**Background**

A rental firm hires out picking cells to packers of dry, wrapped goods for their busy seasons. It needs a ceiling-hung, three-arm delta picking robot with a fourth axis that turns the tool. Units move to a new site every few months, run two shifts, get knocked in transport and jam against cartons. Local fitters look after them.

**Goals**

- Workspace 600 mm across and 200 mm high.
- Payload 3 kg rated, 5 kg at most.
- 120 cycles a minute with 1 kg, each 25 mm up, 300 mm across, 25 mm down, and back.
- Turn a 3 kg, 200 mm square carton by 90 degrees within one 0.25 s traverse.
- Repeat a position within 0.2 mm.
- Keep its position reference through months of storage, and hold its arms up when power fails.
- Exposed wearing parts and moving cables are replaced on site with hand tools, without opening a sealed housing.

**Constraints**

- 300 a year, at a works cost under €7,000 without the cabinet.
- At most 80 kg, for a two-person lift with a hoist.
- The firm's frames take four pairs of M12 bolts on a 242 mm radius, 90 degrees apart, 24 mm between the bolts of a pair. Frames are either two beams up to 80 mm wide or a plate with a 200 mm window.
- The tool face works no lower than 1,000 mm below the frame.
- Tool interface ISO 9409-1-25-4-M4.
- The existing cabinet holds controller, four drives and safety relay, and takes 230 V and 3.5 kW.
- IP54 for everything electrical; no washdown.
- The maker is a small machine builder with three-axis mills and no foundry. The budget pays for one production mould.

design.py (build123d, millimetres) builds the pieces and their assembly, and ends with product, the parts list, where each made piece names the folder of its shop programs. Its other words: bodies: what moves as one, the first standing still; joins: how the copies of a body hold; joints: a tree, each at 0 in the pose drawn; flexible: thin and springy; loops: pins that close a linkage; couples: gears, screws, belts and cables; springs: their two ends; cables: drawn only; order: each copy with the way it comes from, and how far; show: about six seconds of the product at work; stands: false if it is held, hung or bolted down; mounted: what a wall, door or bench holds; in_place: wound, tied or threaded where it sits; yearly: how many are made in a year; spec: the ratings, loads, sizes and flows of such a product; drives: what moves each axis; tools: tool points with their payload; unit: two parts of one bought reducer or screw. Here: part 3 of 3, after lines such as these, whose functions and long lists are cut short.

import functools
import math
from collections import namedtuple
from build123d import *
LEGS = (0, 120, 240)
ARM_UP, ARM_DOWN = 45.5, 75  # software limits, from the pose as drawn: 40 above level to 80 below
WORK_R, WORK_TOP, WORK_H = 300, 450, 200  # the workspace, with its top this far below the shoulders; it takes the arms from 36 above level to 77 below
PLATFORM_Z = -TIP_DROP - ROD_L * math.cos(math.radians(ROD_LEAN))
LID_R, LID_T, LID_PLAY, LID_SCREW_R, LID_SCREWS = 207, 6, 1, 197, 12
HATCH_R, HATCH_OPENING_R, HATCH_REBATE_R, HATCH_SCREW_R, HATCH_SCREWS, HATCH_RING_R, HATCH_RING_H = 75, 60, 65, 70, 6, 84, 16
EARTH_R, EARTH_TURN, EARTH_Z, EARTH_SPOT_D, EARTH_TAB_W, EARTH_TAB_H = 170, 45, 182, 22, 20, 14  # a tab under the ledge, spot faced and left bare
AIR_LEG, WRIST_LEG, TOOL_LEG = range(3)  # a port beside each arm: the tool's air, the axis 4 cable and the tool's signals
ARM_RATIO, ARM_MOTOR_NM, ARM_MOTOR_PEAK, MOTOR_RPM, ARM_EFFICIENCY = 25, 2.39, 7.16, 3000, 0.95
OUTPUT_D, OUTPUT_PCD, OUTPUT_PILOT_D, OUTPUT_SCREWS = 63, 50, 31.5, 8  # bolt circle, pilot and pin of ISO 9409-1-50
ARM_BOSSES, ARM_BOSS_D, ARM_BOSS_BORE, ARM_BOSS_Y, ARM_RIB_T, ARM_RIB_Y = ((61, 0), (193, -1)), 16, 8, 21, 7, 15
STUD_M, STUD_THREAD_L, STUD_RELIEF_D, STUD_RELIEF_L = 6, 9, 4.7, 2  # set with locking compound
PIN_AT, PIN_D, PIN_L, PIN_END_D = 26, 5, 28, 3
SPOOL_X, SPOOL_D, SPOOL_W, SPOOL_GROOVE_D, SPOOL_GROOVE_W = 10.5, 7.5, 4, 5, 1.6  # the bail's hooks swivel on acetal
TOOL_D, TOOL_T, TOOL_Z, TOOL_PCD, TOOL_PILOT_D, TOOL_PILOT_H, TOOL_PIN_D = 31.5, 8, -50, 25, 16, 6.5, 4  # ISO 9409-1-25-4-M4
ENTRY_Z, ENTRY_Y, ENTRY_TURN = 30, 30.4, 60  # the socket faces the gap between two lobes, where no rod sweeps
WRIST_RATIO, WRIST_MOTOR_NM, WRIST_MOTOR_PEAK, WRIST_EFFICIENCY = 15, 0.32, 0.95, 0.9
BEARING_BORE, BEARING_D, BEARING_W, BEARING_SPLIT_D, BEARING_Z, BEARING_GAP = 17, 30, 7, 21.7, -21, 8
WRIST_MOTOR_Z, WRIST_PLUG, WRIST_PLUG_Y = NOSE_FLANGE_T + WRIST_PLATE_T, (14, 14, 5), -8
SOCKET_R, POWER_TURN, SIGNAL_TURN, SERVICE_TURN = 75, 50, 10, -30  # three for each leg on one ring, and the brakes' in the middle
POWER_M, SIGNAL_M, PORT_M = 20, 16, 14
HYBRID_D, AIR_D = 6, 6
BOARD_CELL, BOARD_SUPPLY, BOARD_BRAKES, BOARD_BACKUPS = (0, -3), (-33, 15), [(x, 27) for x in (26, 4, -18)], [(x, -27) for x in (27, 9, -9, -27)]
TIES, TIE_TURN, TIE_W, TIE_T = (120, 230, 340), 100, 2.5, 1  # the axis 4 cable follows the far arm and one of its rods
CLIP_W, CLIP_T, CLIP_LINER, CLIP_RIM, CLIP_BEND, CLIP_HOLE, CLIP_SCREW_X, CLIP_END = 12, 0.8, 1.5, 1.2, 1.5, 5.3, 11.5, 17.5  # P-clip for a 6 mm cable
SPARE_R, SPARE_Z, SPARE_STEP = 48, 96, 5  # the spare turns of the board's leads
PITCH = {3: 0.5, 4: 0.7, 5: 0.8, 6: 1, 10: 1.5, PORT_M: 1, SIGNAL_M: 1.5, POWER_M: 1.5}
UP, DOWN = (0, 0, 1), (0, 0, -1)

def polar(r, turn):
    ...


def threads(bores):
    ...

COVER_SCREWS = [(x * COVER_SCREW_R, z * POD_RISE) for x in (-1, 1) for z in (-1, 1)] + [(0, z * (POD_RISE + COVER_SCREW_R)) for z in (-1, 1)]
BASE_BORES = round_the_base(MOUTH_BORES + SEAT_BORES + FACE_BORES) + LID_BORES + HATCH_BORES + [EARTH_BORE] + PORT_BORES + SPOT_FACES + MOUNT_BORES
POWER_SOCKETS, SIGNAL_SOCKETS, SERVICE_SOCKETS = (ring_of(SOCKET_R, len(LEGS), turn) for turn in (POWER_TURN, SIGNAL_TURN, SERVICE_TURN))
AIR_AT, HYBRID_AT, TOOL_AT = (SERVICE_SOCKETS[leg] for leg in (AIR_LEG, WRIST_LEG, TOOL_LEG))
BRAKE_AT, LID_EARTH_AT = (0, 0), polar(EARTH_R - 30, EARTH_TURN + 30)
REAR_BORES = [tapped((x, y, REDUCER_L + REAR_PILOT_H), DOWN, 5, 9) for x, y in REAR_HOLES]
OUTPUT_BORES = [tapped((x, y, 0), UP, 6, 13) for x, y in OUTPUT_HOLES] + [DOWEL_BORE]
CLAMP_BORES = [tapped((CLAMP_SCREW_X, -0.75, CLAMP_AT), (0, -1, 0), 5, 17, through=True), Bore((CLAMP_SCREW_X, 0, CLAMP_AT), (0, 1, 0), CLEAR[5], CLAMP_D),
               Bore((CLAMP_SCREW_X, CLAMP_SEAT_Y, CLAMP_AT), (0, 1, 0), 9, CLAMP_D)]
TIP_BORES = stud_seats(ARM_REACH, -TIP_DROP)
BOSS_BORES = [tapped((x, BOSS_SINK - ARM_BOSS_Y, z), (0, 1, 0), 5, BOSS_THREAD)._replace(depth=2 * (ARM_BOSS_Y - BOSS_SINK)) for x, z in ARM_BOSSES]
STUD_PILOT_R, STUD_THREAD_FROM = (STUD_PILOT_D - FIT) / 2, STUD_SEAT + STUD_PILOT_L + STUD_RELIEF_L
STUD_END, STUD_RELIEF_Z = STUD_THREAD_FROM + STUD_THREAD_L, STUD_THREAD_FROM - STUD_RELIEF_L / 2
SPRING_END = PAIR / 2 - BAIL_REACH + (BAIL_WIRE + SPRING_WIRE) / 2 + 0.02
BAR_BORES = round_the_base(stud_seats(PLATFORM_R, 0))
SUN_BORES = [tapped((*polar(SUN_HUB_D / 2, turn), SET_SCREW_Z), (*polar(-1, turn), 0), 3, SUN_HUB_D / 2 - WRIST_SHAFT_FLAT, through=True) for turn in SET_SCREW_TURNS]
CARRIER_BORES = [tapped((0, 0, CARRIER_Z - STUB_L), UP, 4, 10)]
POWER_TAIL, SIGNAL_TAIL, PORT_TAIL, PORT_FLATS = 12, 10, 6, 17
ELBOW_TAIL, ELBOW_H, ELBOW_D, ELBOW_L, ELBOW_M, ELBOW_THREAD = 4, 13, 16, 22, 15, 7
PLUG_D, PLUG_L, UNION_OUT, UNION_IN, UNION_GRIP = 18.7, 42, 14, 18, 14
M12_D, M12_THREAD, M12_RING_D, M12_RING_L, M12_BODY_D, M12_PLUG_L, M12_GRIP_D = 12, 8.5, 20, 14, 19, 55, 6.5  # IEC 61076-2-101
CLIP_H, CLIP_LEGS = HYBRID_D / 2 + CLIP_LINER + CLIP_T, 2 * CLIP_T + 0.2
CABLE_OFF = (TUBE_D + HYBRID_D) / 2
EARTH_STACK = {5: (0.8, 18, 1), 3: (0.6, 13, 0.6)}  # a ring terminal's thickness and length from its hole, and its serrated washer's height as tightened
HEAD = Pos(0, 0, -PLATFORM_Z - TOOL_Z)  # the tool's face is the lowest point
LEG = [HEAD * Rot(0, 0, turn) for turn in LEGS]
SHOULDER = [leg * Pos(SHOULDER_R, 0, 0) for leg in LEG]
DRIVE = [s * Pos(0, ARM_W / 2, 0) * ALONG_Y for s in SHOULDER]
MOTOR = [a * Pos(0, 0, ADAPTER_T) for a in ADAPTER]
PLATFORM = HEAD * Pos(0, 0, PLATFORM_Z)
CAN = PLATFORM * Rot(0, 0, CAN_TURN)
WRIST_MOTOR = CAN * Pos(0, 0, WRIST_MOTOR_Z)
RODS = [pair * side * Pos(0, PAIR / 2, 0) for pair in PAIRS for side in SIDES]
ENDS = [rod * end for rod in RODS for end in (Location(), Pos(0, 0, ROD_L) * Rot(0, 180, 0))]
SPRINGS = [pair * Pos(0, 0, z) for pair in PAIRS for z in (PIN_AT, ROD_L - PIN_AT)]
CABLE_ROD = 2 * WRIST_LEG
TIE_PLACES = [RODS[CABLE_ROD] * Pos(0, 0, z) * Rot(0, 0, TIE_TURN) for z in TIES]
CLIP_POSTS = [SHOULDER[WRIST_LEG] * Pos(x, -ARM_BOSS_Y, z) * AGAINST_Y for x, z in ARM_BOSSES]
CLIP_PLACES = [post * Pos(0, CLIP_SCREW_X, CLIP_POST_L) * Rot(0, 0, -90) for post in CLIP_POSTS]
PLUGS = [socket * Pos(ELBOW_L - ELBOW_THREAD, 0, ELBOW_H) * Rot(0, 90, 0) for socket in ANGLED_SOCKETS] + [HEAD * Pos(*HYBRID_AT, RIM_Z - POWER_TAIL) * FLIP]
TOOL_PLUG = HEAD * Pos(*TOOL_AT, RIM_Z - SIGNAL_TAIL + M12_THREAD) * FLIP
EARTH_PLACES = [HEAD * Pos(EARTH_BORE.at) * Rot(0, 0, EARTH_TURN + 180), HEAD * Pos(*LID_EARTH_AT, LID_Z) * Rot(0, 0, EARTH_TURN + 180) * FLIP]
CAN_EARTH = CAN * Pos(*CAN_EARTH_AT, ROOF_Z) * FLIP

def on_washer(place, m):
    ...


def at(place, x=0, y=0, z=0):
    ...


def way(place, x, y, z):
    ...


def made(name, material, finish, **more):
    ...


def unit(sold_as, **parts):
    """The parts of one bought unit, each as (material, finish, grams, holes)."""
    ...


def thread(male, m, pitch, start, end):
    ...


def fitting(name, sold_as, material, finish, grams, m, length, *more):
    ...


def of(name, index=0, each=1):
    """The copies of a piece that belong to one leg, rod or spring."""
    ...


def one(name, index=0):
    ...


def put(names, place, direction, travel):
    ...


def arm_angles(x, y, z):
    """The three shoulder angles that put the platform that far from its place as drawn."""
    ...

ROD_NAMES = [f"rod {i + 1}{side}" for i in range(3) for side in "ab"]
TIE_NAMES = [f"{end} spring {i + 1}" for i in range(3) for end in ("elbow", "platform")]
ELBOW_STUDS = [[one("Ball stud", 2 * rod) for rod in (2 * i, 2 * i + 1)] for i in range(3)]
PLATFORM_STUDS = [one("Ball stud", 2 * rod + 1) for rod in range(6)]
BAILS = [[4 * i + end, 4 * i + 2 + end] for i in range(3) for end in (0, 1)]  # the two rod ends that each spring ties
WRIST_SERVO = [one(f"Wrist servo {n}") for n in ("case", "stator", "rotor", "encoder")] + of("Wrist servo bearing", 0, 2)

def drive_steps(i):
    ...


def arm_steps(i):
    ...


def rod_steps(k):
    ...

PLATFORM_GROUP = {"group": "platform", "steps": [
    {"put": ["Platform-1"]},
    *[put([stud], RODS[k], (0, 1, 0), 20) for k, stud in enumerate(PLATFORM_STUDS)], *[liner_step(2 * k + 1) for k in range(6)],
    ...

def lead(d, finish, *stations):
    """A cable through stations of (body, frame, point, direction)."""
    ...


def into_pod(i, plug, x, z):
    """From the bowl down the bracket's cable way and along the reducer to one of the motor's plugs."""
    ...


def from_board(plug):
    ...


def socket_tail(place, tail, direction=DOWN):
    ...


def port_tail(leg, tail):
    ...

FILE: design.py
def to_keel(leg, bottom):
    """From under a fitting of the lid once round a loop and down to the keel's port. With it the lid comes up 150 mm."""
    loop = [((113, -4, 106), (1, 0, 0)), ((150, 0, 141), (0, 0.1, 1)), ((120, 8, 173), (-1, 0.15, 0)), ((89, 13, 141), DOWN)]
    return *(("base", LEG[leg] * Rot(0, 0, SERVICE_TURN), *station) for station in loop), port_tail(leg, bottom)


def spare_turn(k, plug, toward):
    """The board's k-th lead: up from its plug, and half a turn or more round the bowl until it heads for that bearing. With it the hatch comes down 150 mm."""
    start = math.degrees(math.atan2(plug[1], plug[0])) + 90
    sweep = (toward - 75 - start) % 360
    sweep += 360 * (sweep < 180)
    count = math.ceil(sweep / 90)
    turns = [(start + sweep * n / count, SPARE_Z + SPARE_STEP * (k + n / count)) for n in range(count + 1)]
    return [from_board(plug), *(("base", HEAD, (*polar(SPARE_R, turn), z), (*polar(1, turn + 90), 0)) for turn, z in turns)]


def to_lid(k, plug, socket, tail):
    return *spare_turn(k, plug, math.degrees(math.atan2(socket[1], socket[0]))), socket_tail(socket, tail, UP)


def barrel(body, place, m):
    """The crimp of a ring terminal, which its lead enters."""
    return body, on_washer(place, m), (EARTH_STACK[m][1], 0, 0.44 * m), (-1, 0, 0)


def in_can(*stations):
    return [("platform", CAN, point, direction) for point, direction in stations]


CABLE_ARM = f"arm {WRIST_LEG + 1}"
EARTH_LOOP = [((110, 0, 166), (1, 0, 0)), ((140, -28, 170), (0, -1, 0)), ((112, -56, 174), (-1, 0, 0)), ((86, -28, 178), (0, 1, 0)), ((114, 0, 183), (1, 0, 0))]
CLIP_PARTS = [copy for name in ("Clip post", "Cable clip", "Cable clip liner", "Clip screw") for copy in of(name, 0, len(ARM_BOSSES))]

product = {
    "name": "Four-axis delta picking robot, 600 mm",
    "yearly": 300,
    "stands": False,
    "mounted": ["Base-1"],
    "pieces": {
        **made("Base", "cast iron", "white paint", threads=threads(BASE_BORES)),
        **made("Lid", "aluminium 5052-H32", "aluminium"),
        **made("Lid gasket", "rubber NBR", "black rubber"),
        **made("Hatch", "aluminium 5052-H32", "aluminium"),
        **made("Hatch gasket", "rubber NBR", "black rubber"),
        **made("Brake and backup board", "FR4", "green plastic"),
        **made("Motor adapter", "aluminium 6061-T6", "aluminium"),
        **made("Cover gasket", "foam", "grey rubber"),  # closed-cell EPDM
        **made("Pod cover", "ABS V0", "white plastic"),
        **made("Upper arm", "aluminium 6061-T6", "white paint", threads=threads(TIP_BORES + BOSS_BORES)),
        **made("Ball stud", "stainless steel 420", "polished steel", threads=[thread(True, STUD_M, PITCH[STUD_M], (0, 0, STUD_THREAD_FROM), (0, 0, STUD_END))]),  # from quenched and tempered bar
        **made("Rod end", "aluminium 7075-T6", "aluminium"),  # clear anodised, which keeps the carbon from corroding it
        **made("Liner", "acetal (POM)", "dark grey plastic"),
        **made("Spring pin", "stainless steel 303", "stainless steel"),
        **made("Spool", "acetal (POM)", "light grey plastic"),
        **made("Bail", "stainless spring steel 301", "stainless steel", flexible=True),
        **made("Platform", "aluminium 6061-T6", "black anodised", threads=threads(BAR_BORES)),
        **made("Nose", "aluminium 6061-T6", "black anodised"),
        **made("Tool flange", "alloy steel 42CrMo4", "blackened steel"),
        **made("Can", "aluminium 6061-T6", "black anodised"),
        **made("Can gasket", "rubber NBR", "black rubber"),
        **made("Bearing spacer", "stainless steel 303", "stainless steel"),
        **unit("planetary reducer, size 90, flange output, two stages, 25 to 1, 1 arcmin, 150 N m rated, 270 N m peak, on taper roller bearings 32911",
               Reducer_housing=("alloy steel", "blackened steel", 1950, REAR_BORES), Reducer_output=("alloy steel", "bright steel", 1400, OUTPUT_BORES), Reducer_input=("alloy steel", "bright steel", 200, CLAMP_BORES),
               Reducer_bearing=("bearing steel", "bright steel", 280), Reducer_seal=("rubber NBR", "black rubber", 20)),
        **unit("AC servo motor 750 W, 220 V, 4.8 A, 2.39 N m, 3000 rpm, 80 mm frame, with 24 V brake 3.2 N m and multi-turn absolute encoder",
               Arm_servo_case=("aluminium", "black paint", 900), Arm_servo_stator=("electrical steel and copper", "copper", 1000), Arm_servo_rotor=("steel", "bright steel", 680),
               Arm_servo_bearing=("bearing steel", "bright steel", 68), Arm_servo_brake=("steel", "zinc steel", 450), Arm_servo_encoder=("plastic", "green plastic", 50)),
        **unit("AC servo motor 100 W, 220 V, 1.1 A, 0.32 N m, 3000 rpm, 40 mm frame, short shaft with two flats, with multi-turn absolute encoder",
               Wrist_servo_case=("aluminium", "black paint", 125), Wrist_servo_stator=("electrical steel and copper", "copper", 165), Wrist_servo_rotor=("steel", "bright steel", 76),
               Wrist_servo_bearing=("bearing steel", "bright steel", 7), Wrist_servo_encoder=("plastic", "green plastic", 15)),
        **unit("planetary reducer set, size 40, two stages, 15 to 1, 3 arcmin, 6 N m rated, 15 N m peak, keyed output 10 x 18, without output bearing",
               Wrist_reducer_housing=("alloy steel", "blackened steel", 60), Wrist_reducer_carrier=("alloy steel", "bright steel", 60, CARRIER_BORES), Wrist_reducer_sun=("alloy steel", "bright steel", 10, SUN_BORES)),
        **unit("angular contact ball bearing 7903, 17 x 30 x 7, 25 degrees, greased, 2.8 kN static",
               Output_bearing_outer_ring=("bearing steel", "bright steel", 11), Output_bearing_inner_ring=("bearing steel", "bright steel", 6)),
        **unit("carbon fibre tube 12 x 8, lengthwise plies under twill, 100 GPa, cut to 493.5", Rod_tube=("carbon fibre", "black plastic", 48)),
        **unit("rotary shaft seal 20 x 30 x 4, type G, nbr", Shaft_seal=("rubber NBR", "black rubber", 2)),
        **unit("P-clip 6 mm, band 12 wide, rubber-lined steel, M5", Cable_clip=("zinc steel", "zinc steel", 4.4), Cable_clip_liner=("rubber", "black rubber", 0.7)),
        **unit("aluminium round spacer M5 x 10, plain, outside 10", Clip_post=("aluminium", "aluminium", 1.5)),
        **unit("parallel key DIN6885 A 3 x 3 x 16, steel C45", Drive_key=("steel C45", "bright steel", 1.1)),
        **unit("ring terminal M5, 1.5 mm2, bare", Earth_terminal=("copper", "tin", 1)),
        **unit("ring terminal M3, 0.75 mm2, bare", Can_earth_terminal=("copper", "tin", 0.4)),
        **unit("serrated lock washer M5, DIN 6798 A", Earth_washer=("spring steel", "zinc steel", 0.25)),
        **unit("serrated lock washer M3, DIN 6798 A", Can_earth_washer=("spring steel", "zinc steel", 0.06)),
        **unit("aluminium round spacer M3 x 6, plain, outside 6, black", Can_post=("aluminium", "black anodised", 0.3)),
        **unit("aluminium round spacer M3 x 10, plain, outside 6", Board_post=("aluminium", "aluminium", 0.5)),
        "Spring": {"bought": "extension spring 1.4 x 11, 11 coils, stainless, free length 32.4 inside the loops, initial tension 10 N, 3.5 N/mm, 30 N at 38",
                   "material": "stainless spring steel 301", "finish": "stainless steel", "grams": 4.7, "flexible": True},
        "Cable tie": {"bought": "cable tie 2.5 x 100, nylon, 80 N", "material": "PA6", "finish": "black plastic", "grams": 0.3, "flexible": True},
        **fitting("Power socket", "circular connector M23, 6 pins, panel, front mount M20 x 1.5, 630 V, 20 A, IP67", "brass", "nickel", 70, POWER_M, POWER_TAIL),
        **fitting("Hybrid socket", "hybrid servo feed-through M15, keyed on both sides, 3 power contacts and leading earth for 630 V, 5 screened signal contacts, front mount M20 x 1.5, IP67", "brass", "nickel", 55,
                  POWER_M, POWER_TAIL, thread(True, ELBOW_M, 1, (0, 0, -POWER_TAIL), (0, 0, -POWER_TAIL - ELBOW_THREAD))),
        **fitting("Encoder socket", "circular connector M12 A with pins, 8 poles, panel, front mount M16 x 1.5, 30 V, 2 A, IP67", "brass", "nickel", 22, SIGNAL_M, SIGNAL_TAIL),
        **fitting("Brake socket", "circular power connector M12 T-coded with pins, 4 poles, panel, front mount M16 x 1.5, 63 V, 12 A, IP67", "brass", "nickel", 22, SIGNAL_M, SIGNAL_TAIL),

        **fitting("Tool signal inlet", "panel feed-through M12 A, pins to sockets, 5 poles, front mount M16 x 1.5, 60 V, 4 A, IP67", "brass", "nickel", 22,
                  SIGNAL_M, SIGNAL_TAIL, thread(False, M12_D, 1, (0, 0, -SIGNAL_TAIL), (0, 0, M12_THREAD + 1 - SIGNAL_TAIL))),
        "Tool lead plug": {"bought": "circular cable plug M12 A, 5 pins, straight, 60 V, 4 A", "material": "PA6 and brass", "finish": "black plastic", "grams": 23,
                           "threads": [thread(True, M12_D, 1, (0, 0, 0), (0, 0, M12_THREAD))]},
        **fitting("Tool signal outlet", "circular connector M12 A with sockets, 5 poles, panel, front mount M14 x 1, 60 V, 4 A, IP67", "brass", "nickel", 16, PORT_M, PORT_TAIL),
        **fitting("Air union", "push-in bulkhead union for 6 mm tube, M14 x 1, with sealing ring and a collet grip at each end, vacuum to 10 bar", "brass", "nickel", 24, PORT_M, UNION_IN - 3),
        **fitting("Angled socket", "hybrid servo connector M15, angled and swivelling, 3 power contacts and leading earth for 630 V, 5 screened signal contacts, front mount M14 x 1, IP67", "zinc", "nickel", 28,
                  PORT_M, ELBOW_TAIL, thread(True, ELBOW_M, 1, (ELBOW_L - ELBOW_THREAD, 0, ELBOW_H), (ELBOW_L, 0, ELBOW_H))),
        "Hybrid plug": {"bought": "hybrid servo cable plug M15, keyed, 3 power contacts and leading earth for 630 V, 5 screened signal contacts, with grip for a 6 mm cable, IP67", "material": "zinc",
                        "finish": "black plastic", "grams": 25, "threads": [thread(False, ELBOW_M, 1, (0, 0, 0), (0, 0, ELBOW_THREAD))]},
        **{name: {"bought": size} for name, size in {
            "Lid screw": "ISO7380 M5x12", "Hatch screw": "ISO7380 M4x12", "Board screw": "ISO4762 M3x16", "Earth screw": "ISO4762 M5x8", "Clamp screw": "ISO4762 M5x16", "Reducer screw": "ISO4762 M5x16",
            "Adapter screw": "ISO4762 M5x16", "Access plug": "ISO4026 M10x10", "Motor screw": "ISO4762 M6x30", "Arm dowel": "ISO2338 6x14", "Arm screw": "ISO4762 M6x30",
            "Clip screw": "ISO7380 M5x30", "Flange screw": "ISO4762 M4x12", "Hub set screw": "ISO4026 M3x3", "Wrist motor screw": "ISO4762 M3x16", "Can earth screw": "ISO4762 M3x5"}.items()},
        "Nose screw": {"bought": "ISO10642 M3x12", "finish": "blackened steel"},
        "Can screw": {"bought": "ISO4762 M3x25", "finish": "blackened steel"},
        "Cover screw": {"bought": "ISO4762 M3x16", "finish": "stainless steel"},
    },
    "bodies": {
        "base": ["Base-1"],
        **{f"arm {i + 1}": [one("Upper arm", i), one("Reducer output", i), one("Arm dowel", i), *of("Arm screw", i, OUTPUT_SCREWS), *ELBOW_STUDS[i], *(CLIP_PARTS if i == WRIST_LEG else [])] for i in range(3)},
        **{f"rotor {i + 1}": [one("Arm servo rotor", i), one("Reducer input", i), one("Clamp screw", i)] for i in range(3)},
        **{name: [one("Rod tube", k), *of("Rod end", k, 2), *of("Liner", k, 2), *of("Spring pin", k, 2), *of("Spool", k, 4), *(of("Cable tie", 0, len(TIES)) if k == CABLE_ROD else [])] for k, name in enumerate(ROD_NAMES)},
        # A spring and its two bails are hooked together, and swing as one body because the pair's rods stay parallel
        **{name: [one("Spring", k), *(one("Bail", n) for n in BAILS[k])] for k, name in enumerate(TIE_NAMES)},
        "platform": ["Platform-1", *PLATFORM_STUDS, "Nose-1", *of("Nose screw", 0, 3), *of("Output bearing outer ring", 0, 2), "Shaft seal-1", "Wrist reducer housing-1",
                     *(n for n in WRIST_SERVO if "rotor" not in n), *of("Wrist motor screw", 0, 4), "Can gasket-1", "Can-1", "Can earth washer-1", "Can earth terminal-1", "Can earth screw-1",
                     "Angled socket-2", "Hybrid plug-2", *of("Can post", 0, 3), *of("Can screw", 0, 3)],
        "flange": ["Tool flange-1", "Bearing spacer-1", "Drive key-1", "Flange screw-1", *of("Output bearing inner ring", 0, 2), "Wrist reducer carrier-1"],
        "rotor 4": ["Wrist servo rotor-1", "Wrist reducer sun-1", *of("Hub set screw", 0, 2)],
    },
    "joins": [
        *[[one("Rod end", n), one("Rod tube", n // 2), "glue"] for n in range(12)],
        *[[one(piece, n), one("Rod end", n), "press"] for n in range(12) for piece in ("Liner", "Spring pin")],  # the spring also keeps the eye's step against the liner
        *[[spool, one("Spring pin", n), "press"] for n in range(12) for spool in of("Spool", n, 2)],
        *[[one("Reducer input", i), one("Arm servo rotor", i), "clamp"] for i in range(3)],
        *[[tie, one("Rod tube", CABLE_ROD), "tie"] for tie in of("Cable tie", 0, len(TIES))],
        *[[ring, "Nose-1", "press"] for ring in of("Output bearing outer ring", 0, 2)],
        *[[ring, "Tool flange-1", "press"] for ring in of("Output bearing inner ring", 0, 2)],
        ["Shaft seal-1", "Nose-1", "press"],
    ],
    "joints": [
        *[{"name": f"axis {i + 1}", "type": "hinge", "on": "base", "moves": f"arm {i + 1}", "at": at(s), "axis": way(s, 0, 1, 0), "range": [-ARM_UP, ARM_DOWN]} for i, s in enumerate(SHOULDER)],
        *[{"name": f"motor {i + 1}", "type": "hinge", "on": "base", "moves": f"rotor {i + 1}", "at": at(m), "axis": way(m, *UP)} for i, m in enumerate(MOTOR)],
        *[{"name": f"elbow {name[4:]}", "type": "ball", "on": f"arm {k // 2 + 1}", "moves": name, "at": at(RODS[k]), "axis": way(RODS[k], 0, 1, 0)} for k, name in enumerate(ROD_NAMES)],
        {"name": "platform ball", "type": "ball", "on": ROD_NAMES[0], "moves": "platform", "at": at(ENDS[1]), "axis": way(ENDS[1], 0, 1, 0)},
        *[{"name": f"{name} swivel", "type": "hinge", "on": ROD_NAMES[BAILS[k][0] // 2], "moves": name, "at": at(ENDS[BAILS[k][0]], z=PIN_AT), "axis": way(SPRINGS[k], 1, 0, 0)} for k, name in enumerate(TIE_NAMES)],
        {"name": "axis 4", "type": "hinge", "on": "platform", "moves": "flange", "at": at(PLATFORM, z=BEARING_Z), "axis": [0, 0, 1], "range": [-360, 360]},
        {"name": "motor 4", "type": "hinge", "on": "platform", "moves": "rotor 4", "at": at(WRIST_MOTOR), "axis": [0, 0, 1]},
    ],
    "loops": [
        *[{"between": [ROD_NAMES[k], "platform"], "type": "ball", "at": at(ENDS[2 * k + 1])} for k in range(1, 6)],
        *[{"between": [name, ROD_NAMES[BAILS[k][1] // 2]], "at": at(ENDS[BAILS[k][1]], hook * SPOOL_X, 0, PIN_AT), "axis": way(SPRINGS[k], 1, 0, 0)} for k, name in enumerate(TIE_NAMES) for hook in (-1, 1)],
    ],
    "couples": [
        *[{"follows": f"motor {i + 1}", "drive": f"axis {i + 1}", "ratio": ARM_RATIO, "between": [one("Reducer input", i), one("Reducer output", i)], "unit": True} for i in range(3)],
        {"follows": "motor 4", "drive": "axis 4", "ratio": WRIST_RATIO, "between": ["Wrist reducer sun-1", "Wrist reducer carrier-1"], "unit": True},
    ],
    "springs": [{"copy": one("Spring", k), "from": [name, at(SPRINGS[k], y=-SPRING_END)], "to": [name, at(SPRINGS[k], y=SPRING_END)]} for k, name in enumerate(TIE_NAMES)],
    "drives": [
        *[{"joint": f"axis {i + 1}", "by": [one("Arm servo stator", i), one("Arm servo rotor", i)], "rated": round(ARM_MOTOR_NM * ARM_RATIO * ARM_EFFICIENCY), "peak": round(ARM_MOTOR_PEAK * ARM_RATIO * ARM_EFFICIENCY),
           "speed": MOTOR_RPM * 6 / ARM_RATIO, "brake": True} for i in range(3)],
        {"joint": "axis 4", "by": ["Wrist servo stator-1", "Wrist servo rotor-1"], "rated": round(WRIST_MOTOR_NM * WRIST_RATIO * WRIST_EFFICIENCY, 1), "peak": round(WRIST_MOTOR_PEAK * WRIST_RATIO * WRIST_EFFICIENCY, 1),
         "speed": MOTOR_RPM * 6 / WRIST_RATIO, "brake": False},
    ],
    "tools": [{"on": "Tool flange-1", "at": at(PLATFORM, z=TOOL_Z), "payload_kg": 3}],
    # The cabinet, which is left out, takes 200 to 240 V, 3.5 kW, and holds the breaker, the controller, four servo drives and the two-channel stop relay that takes their torque and the brakes' 24 V away.
    # Rail 220 V three-phase from drives 1 to 3, 4.8 A rated and 15 A peak each: power sockets (20 A), 4 x 1 mm2 with the motor's earth, to the arm servos.
    # Rail 220 V three-phase from drive 4, 1.1 A rated and 3.3 A peak, with 5 V and data for its encoder: hybrid feed-through in the lid, a plugged lead to the angled socket under the keel,
    # a 6 mm high-flex cable with a plug at each end along arm 2 and rod 2a, angled socket on the can, and a sleeved lead to the wrist servo, long enough to be plugged while the can is held above it.
    # Rail 5 V, 0.2 A each, and serial data from drives 1 to 3: encoder sockets, screened pairs, to the arm servos' encoders.
    # Rail 24 V, 1.2 A, from the cabinet's brake contactor: brake socket, board (resettable fuse, and a suppressor at each coil), one pair to each brake at 0.4 A.
    # No other lead fits this rail: the brake socket alone is T-coded, and on the board the inlet is a JST VH, the brakes' headers are Micro-Fit and the cell's are JST XH.
    # Rail 3.6 V, under 1 mA, from the cell on the board through a diode and a resistor: one pair to each encoder's socket (that of axis 4 is in the keel), which keeps the turn counts while the power is off.
    # The tool's 24 V signals and its 6 mm air line pass from the lid, by a plugged lead and a push-in tube, to two ports under the keel; its own hose and lead go on from there, along the free bosses of arms 1 and 3.
    # Earth: from the first power socket to a screw each in lid and base; from the can's socket to the wrist servo and to a screw in the can. Each terminal lies on a serrated washer on bare metal.
    # The nose's top and pilot and the platform's bore are masked from the anodising, which bonds both to the wrist servo.
    "cables": [
        *[lead(8, "orange plastic", socket_tail(POWER_SOCKETS[i], POWER_TAIL), ("base", LEG[i], (100, 62, 148), (1, 0.1, -0.15)), *into_pod(i, "power", 12, 64)) for i in range(3)],
        *[lead(6, "green plastic", socket_tail(SIGNAL_SOCKETS[i], SIGNAL_TAIL), ("base", LEG[i], (110, 40, 144), (1, 0.8, -0.3)), *into_pod(i, "encoder", -2, 64)) for i in range(3)],
        *[lead(4, "black rubber", *spare_turn(i, BOARD_BRAKES[i], LEGS[i] + 30), ("base", LEG[i], (92, 44, 118), (1, 0.6, 0.2)), *into_pod(i, "brake", -12, 64)) for i in range(3)],
        *[lead(4, "grey plastic", *to_lid(3 + i, BOARD_BACKUPS[i], SIGNAL_SOCKETS[i], SIGNAL_TAIL)) for i in range(3)],
        lead(4, "grey plastic", *spare_turn(6, BOARD_BACKUPS[3], LEGS[WRIST_LEG] + SERVICE_TURN), ("base", LEG[WRIST_LEG], (*polar(66, SERVICE_TURN), 92), (0.3, 0.4, -1)), port_tail(WRIST_LEG, ELBOW_TAIL)),
        lead(5, "black rubber", *spare_turn(7, BOARD_SUPPLY, 0), ("base", HEAD, (32, -15, 148), (-0.3, 1, 0.5)), socket_tail(BRAKE_AT, SIGNAL_TAIL, UP)),
        lead(3, "yellow plastic", socket_tail(POWER_SOCKETS[0], POWER_TAIL), *(("base", HEAD * Rot(0, 0, EARTH_TURN), *station) for station in EARTH_LOOP), barrel("base", EARTH_PLACES[0], 5)),
        lead(3, "yellow plastic", socket_tail(POWER_SOCKETS[0], POWER_TAIL), ("base", HEAD, (*polar(SOCKET_R + 10, POWER_TURN + 25), 155), (*polar(1, POWER_TURN + 25), 0)), barrel("base", EARTH_PLACES[1], 5)),
        lead(AIR_D, "blue plastic", socket_tail(AIR_AT, UNION_IN - UNION_GRIP), socket_tail(AIR_AT, POWER_TAIL + PLUG_L), *to_keel(AIR_LEG, UNION_IN), port_tail(AIR_LEG, UNION_IN - UNION_GRIP)),
        lead(HYBRID_D, "black rubber", ("base", PLUGS[2], (0, 0, PLUG_L), UP), *to_keel(WRIST_LEG, ELBOW_TAIL)),
        lead(5, "grey plastic", ("base", TOOL_PLUG, (0, 0, M12_PLUG_L), UP), *to_keel(TOOL_LEG, PORT_TAIL)),
        # Free loops of 280 mm at the shoulder, 270 at the elbow and 315 at the platform keep this cable's bends over 20 mm in radius throughout the workspace
        lead(HYBRID_D, "black rubber", ("base", PLUGS[0], (0, 0, PLUG_L), UP),
             ("base", SHOULDER[WRIST_LEG], (21, -148, 4), (-0.4, -0.4, -1)), ("base", SHOULDER[WRIST_LEG], (4, -139, -30), (-0.6, 1, -0.7)), (CABLE_ARM, SHOULDER[WRIST_LEG], (24, -46, -2), (0.9, 1, 0.7)),
             *[(CABLE_ARM, place, (0, side * CLIP_W / 2, CLIP_H), (0, 1, 0)) for place in CLIP_PLACES for side in (-1, 1)],
             (CABLE_ARM, SHOULDER[WRIST_LEG], (272, -39, -11), (0.7, -1, -0.7)), (ROD_NAMES[CABLE_ROD], RODS[CABLE_ROD], (31, 50, 46), (-0.2, 0.2, 1)),
             *[(ROD_NAMES[CABLE_ROD], place, (CABLE_OFF, 0, 0), UP) for place in TIE_PLACES],
             (ROD_NAMES[CABLE_ROD], RODS[CABLE_ROD], (-121, 60, 436), (-0.1, -0.5, 1)), ("platform", PLUGS[1], (0, 0, PLUG_L), DOWN)),
        lead(4, "black rubber", *in_can(((0, ENTRY_Y + 3, ENTRY_Z - 3), (0, -1, 0.2)), ((0, 22.5, ENTRY_Z + 13), UP), ((0, 23, 54), UP), ((-13, 19, 70), (-1, -0.6, 0.45)), ((-21.5, 2, 76), (0, -1, 0.3)),
                                        ((-WRIST_PLUG[0] / 2, WRIST_PLUG_Y - 4, 80), (1, 0, 0)))),
        lead(2, "yellow plastic", *in_can(((3.5, ENTRY_Y - 2, ENTRY_Z), (0, -1, 0.3)), ((6, 22.5, ENTRY_Z + 10), UP), ((8, 23, 58), UP), ((20, 12, 73), (0.2, -0.6, 1))), barrel("platform", CAN_EARTH, 3)),
    ],
    # All screws and ball studs are set with locking compound, but for the earth screws, which go in dry, and the covers' screws, which have a nylon patch and are turned to 0.1 N m
    # The keel's sockets come with flying leads, which get their plugs in the open base. Once the lid is on, these are plugged under it through the hatch, and the motors' leads through the pods' mouths.
    # With the motors and the board unplugged the lid comes up 150 mm on the loops of the other leads, and no lead is cut to change a socket
    "order": [
        {"put": ["Base-1"]},
        *[step for i in range(3) for step in drive_steps(i)],
        *[step for i in range(3) for step in arm_steps(i)],
        put(["Angled socket-1", "Air union-2", "Tool signal outlet-1"], HEAD, DOWN, 30), *[put([f"Earth {part}-1"], HEAD, UP, 40) for part in ("washer", "terminal", "screw")],
        {"group": "lid", "steps": [
            {"put": ["Lid-1"]}, put(of("Power socket", 0, 3) + of("Encoder socket", 0, 3) + ["Hybrid socket-1", "Brake socket-1", "Tool signal inlet-1", "Air union-1"], HEAD, UP, 25),
            *[put([f"Earth {part}-2"], HEAD, DOWN, 20) for part in ("washer", "terminal", "screw")]]},
        put(["Lid gasket-1"], HEAD, UP, 30), put(["@lid"], HEAD, UP, 40), put(of("Lid screw", 0, LID_SCREWS), HEAD, UP, 40),
        *[{"put": [plug], "path": [[0, 0, -15], way(HEAD, -x, -y, 0), [0, 0, -180]]} for plug, (x, y) in (("Hybrid plug-3", HYBRID_AT), ("Tool lead plug-1", TOOL_AT))],
        *[step for i, d in enumerate(DRIVE) for step in (put(of("Cover gasket", i), d, UP, 150), put(of("Pod cover", i), d, UP, 150), put(of("Cover screw", i, len(COVER_SCREWS)), d, UP, 170))],
        {"group": "hatch", "steps": [{"put": ["Hatch-1"]}, put(of("Board post", 0, 4), HEAD, UP, 15), put(["Brake and backup board-1"], HEAD, UP, 15), put(of("Board screw", 0, 4), HEAD, UP, 25)]},
        put(["Hatch gasket-1"], HEAD, DOWN, 150), put(["@hatch"], HEAD, DOWN, 180), put(of("Hatch screw", 0, HATCH_SCREWS), HEAD, DOWN, 30),
        *rod_steps(0), PLATFORM_GROUP, put(["@platform"], RODS[0], (0, -1, 0), 15),
        *[step for k in range(1, 6) for step in rod_steps(k)],
        # A stand holds platform and rods until each spring is drawn onto its bails with a spring hook; to change a rod, its springs are unhooked first
        {"put": of("Spring", 0, 6), "in_place": "opened"},
        *[put(of("Hybrid plug", k), plug, UP, 15) for k, plug in enumerate(PLUGS[:2])],
        *[put(names, post, UP, 40) for k, post in enumerate(CLIP_POSTS) for names in (of("Clip post", k), of("Cable clip", k) + of("Cable clip liner", k), of("Clip screw", k))],
        {"put": of("Cable tie", 0, len(TIES)), "in_place": "tied"},
    ],
    "show": [*({"move": {**arm_angles(*polar(WORK_R, bearing), -depth - PLATFORM_Z), "axis 4": turn}, "seconds": seconds}
               for bearing, turn in ((180, 0), (15, 135), (255, 0), (80, -135)) for depth, seconds in ((WORK_TOP, 0.7), (WORK_TOP + WORK_H, 0.4), (WORK_TOP, 0.4))),
             {"move": {**arm_angles(0, 0, 0), "axis 4": 0}, "seconds": 0.6}],
    "spec": {"grams": 67000, "volts": 230, "watts": 3500, "ip": 54, "mates": [["Tool flange-1", "PCD 25"]], "loads": [{"on": "Tool flange-1", "newtons": 50, "way": [0, 0, -1]}]},
}
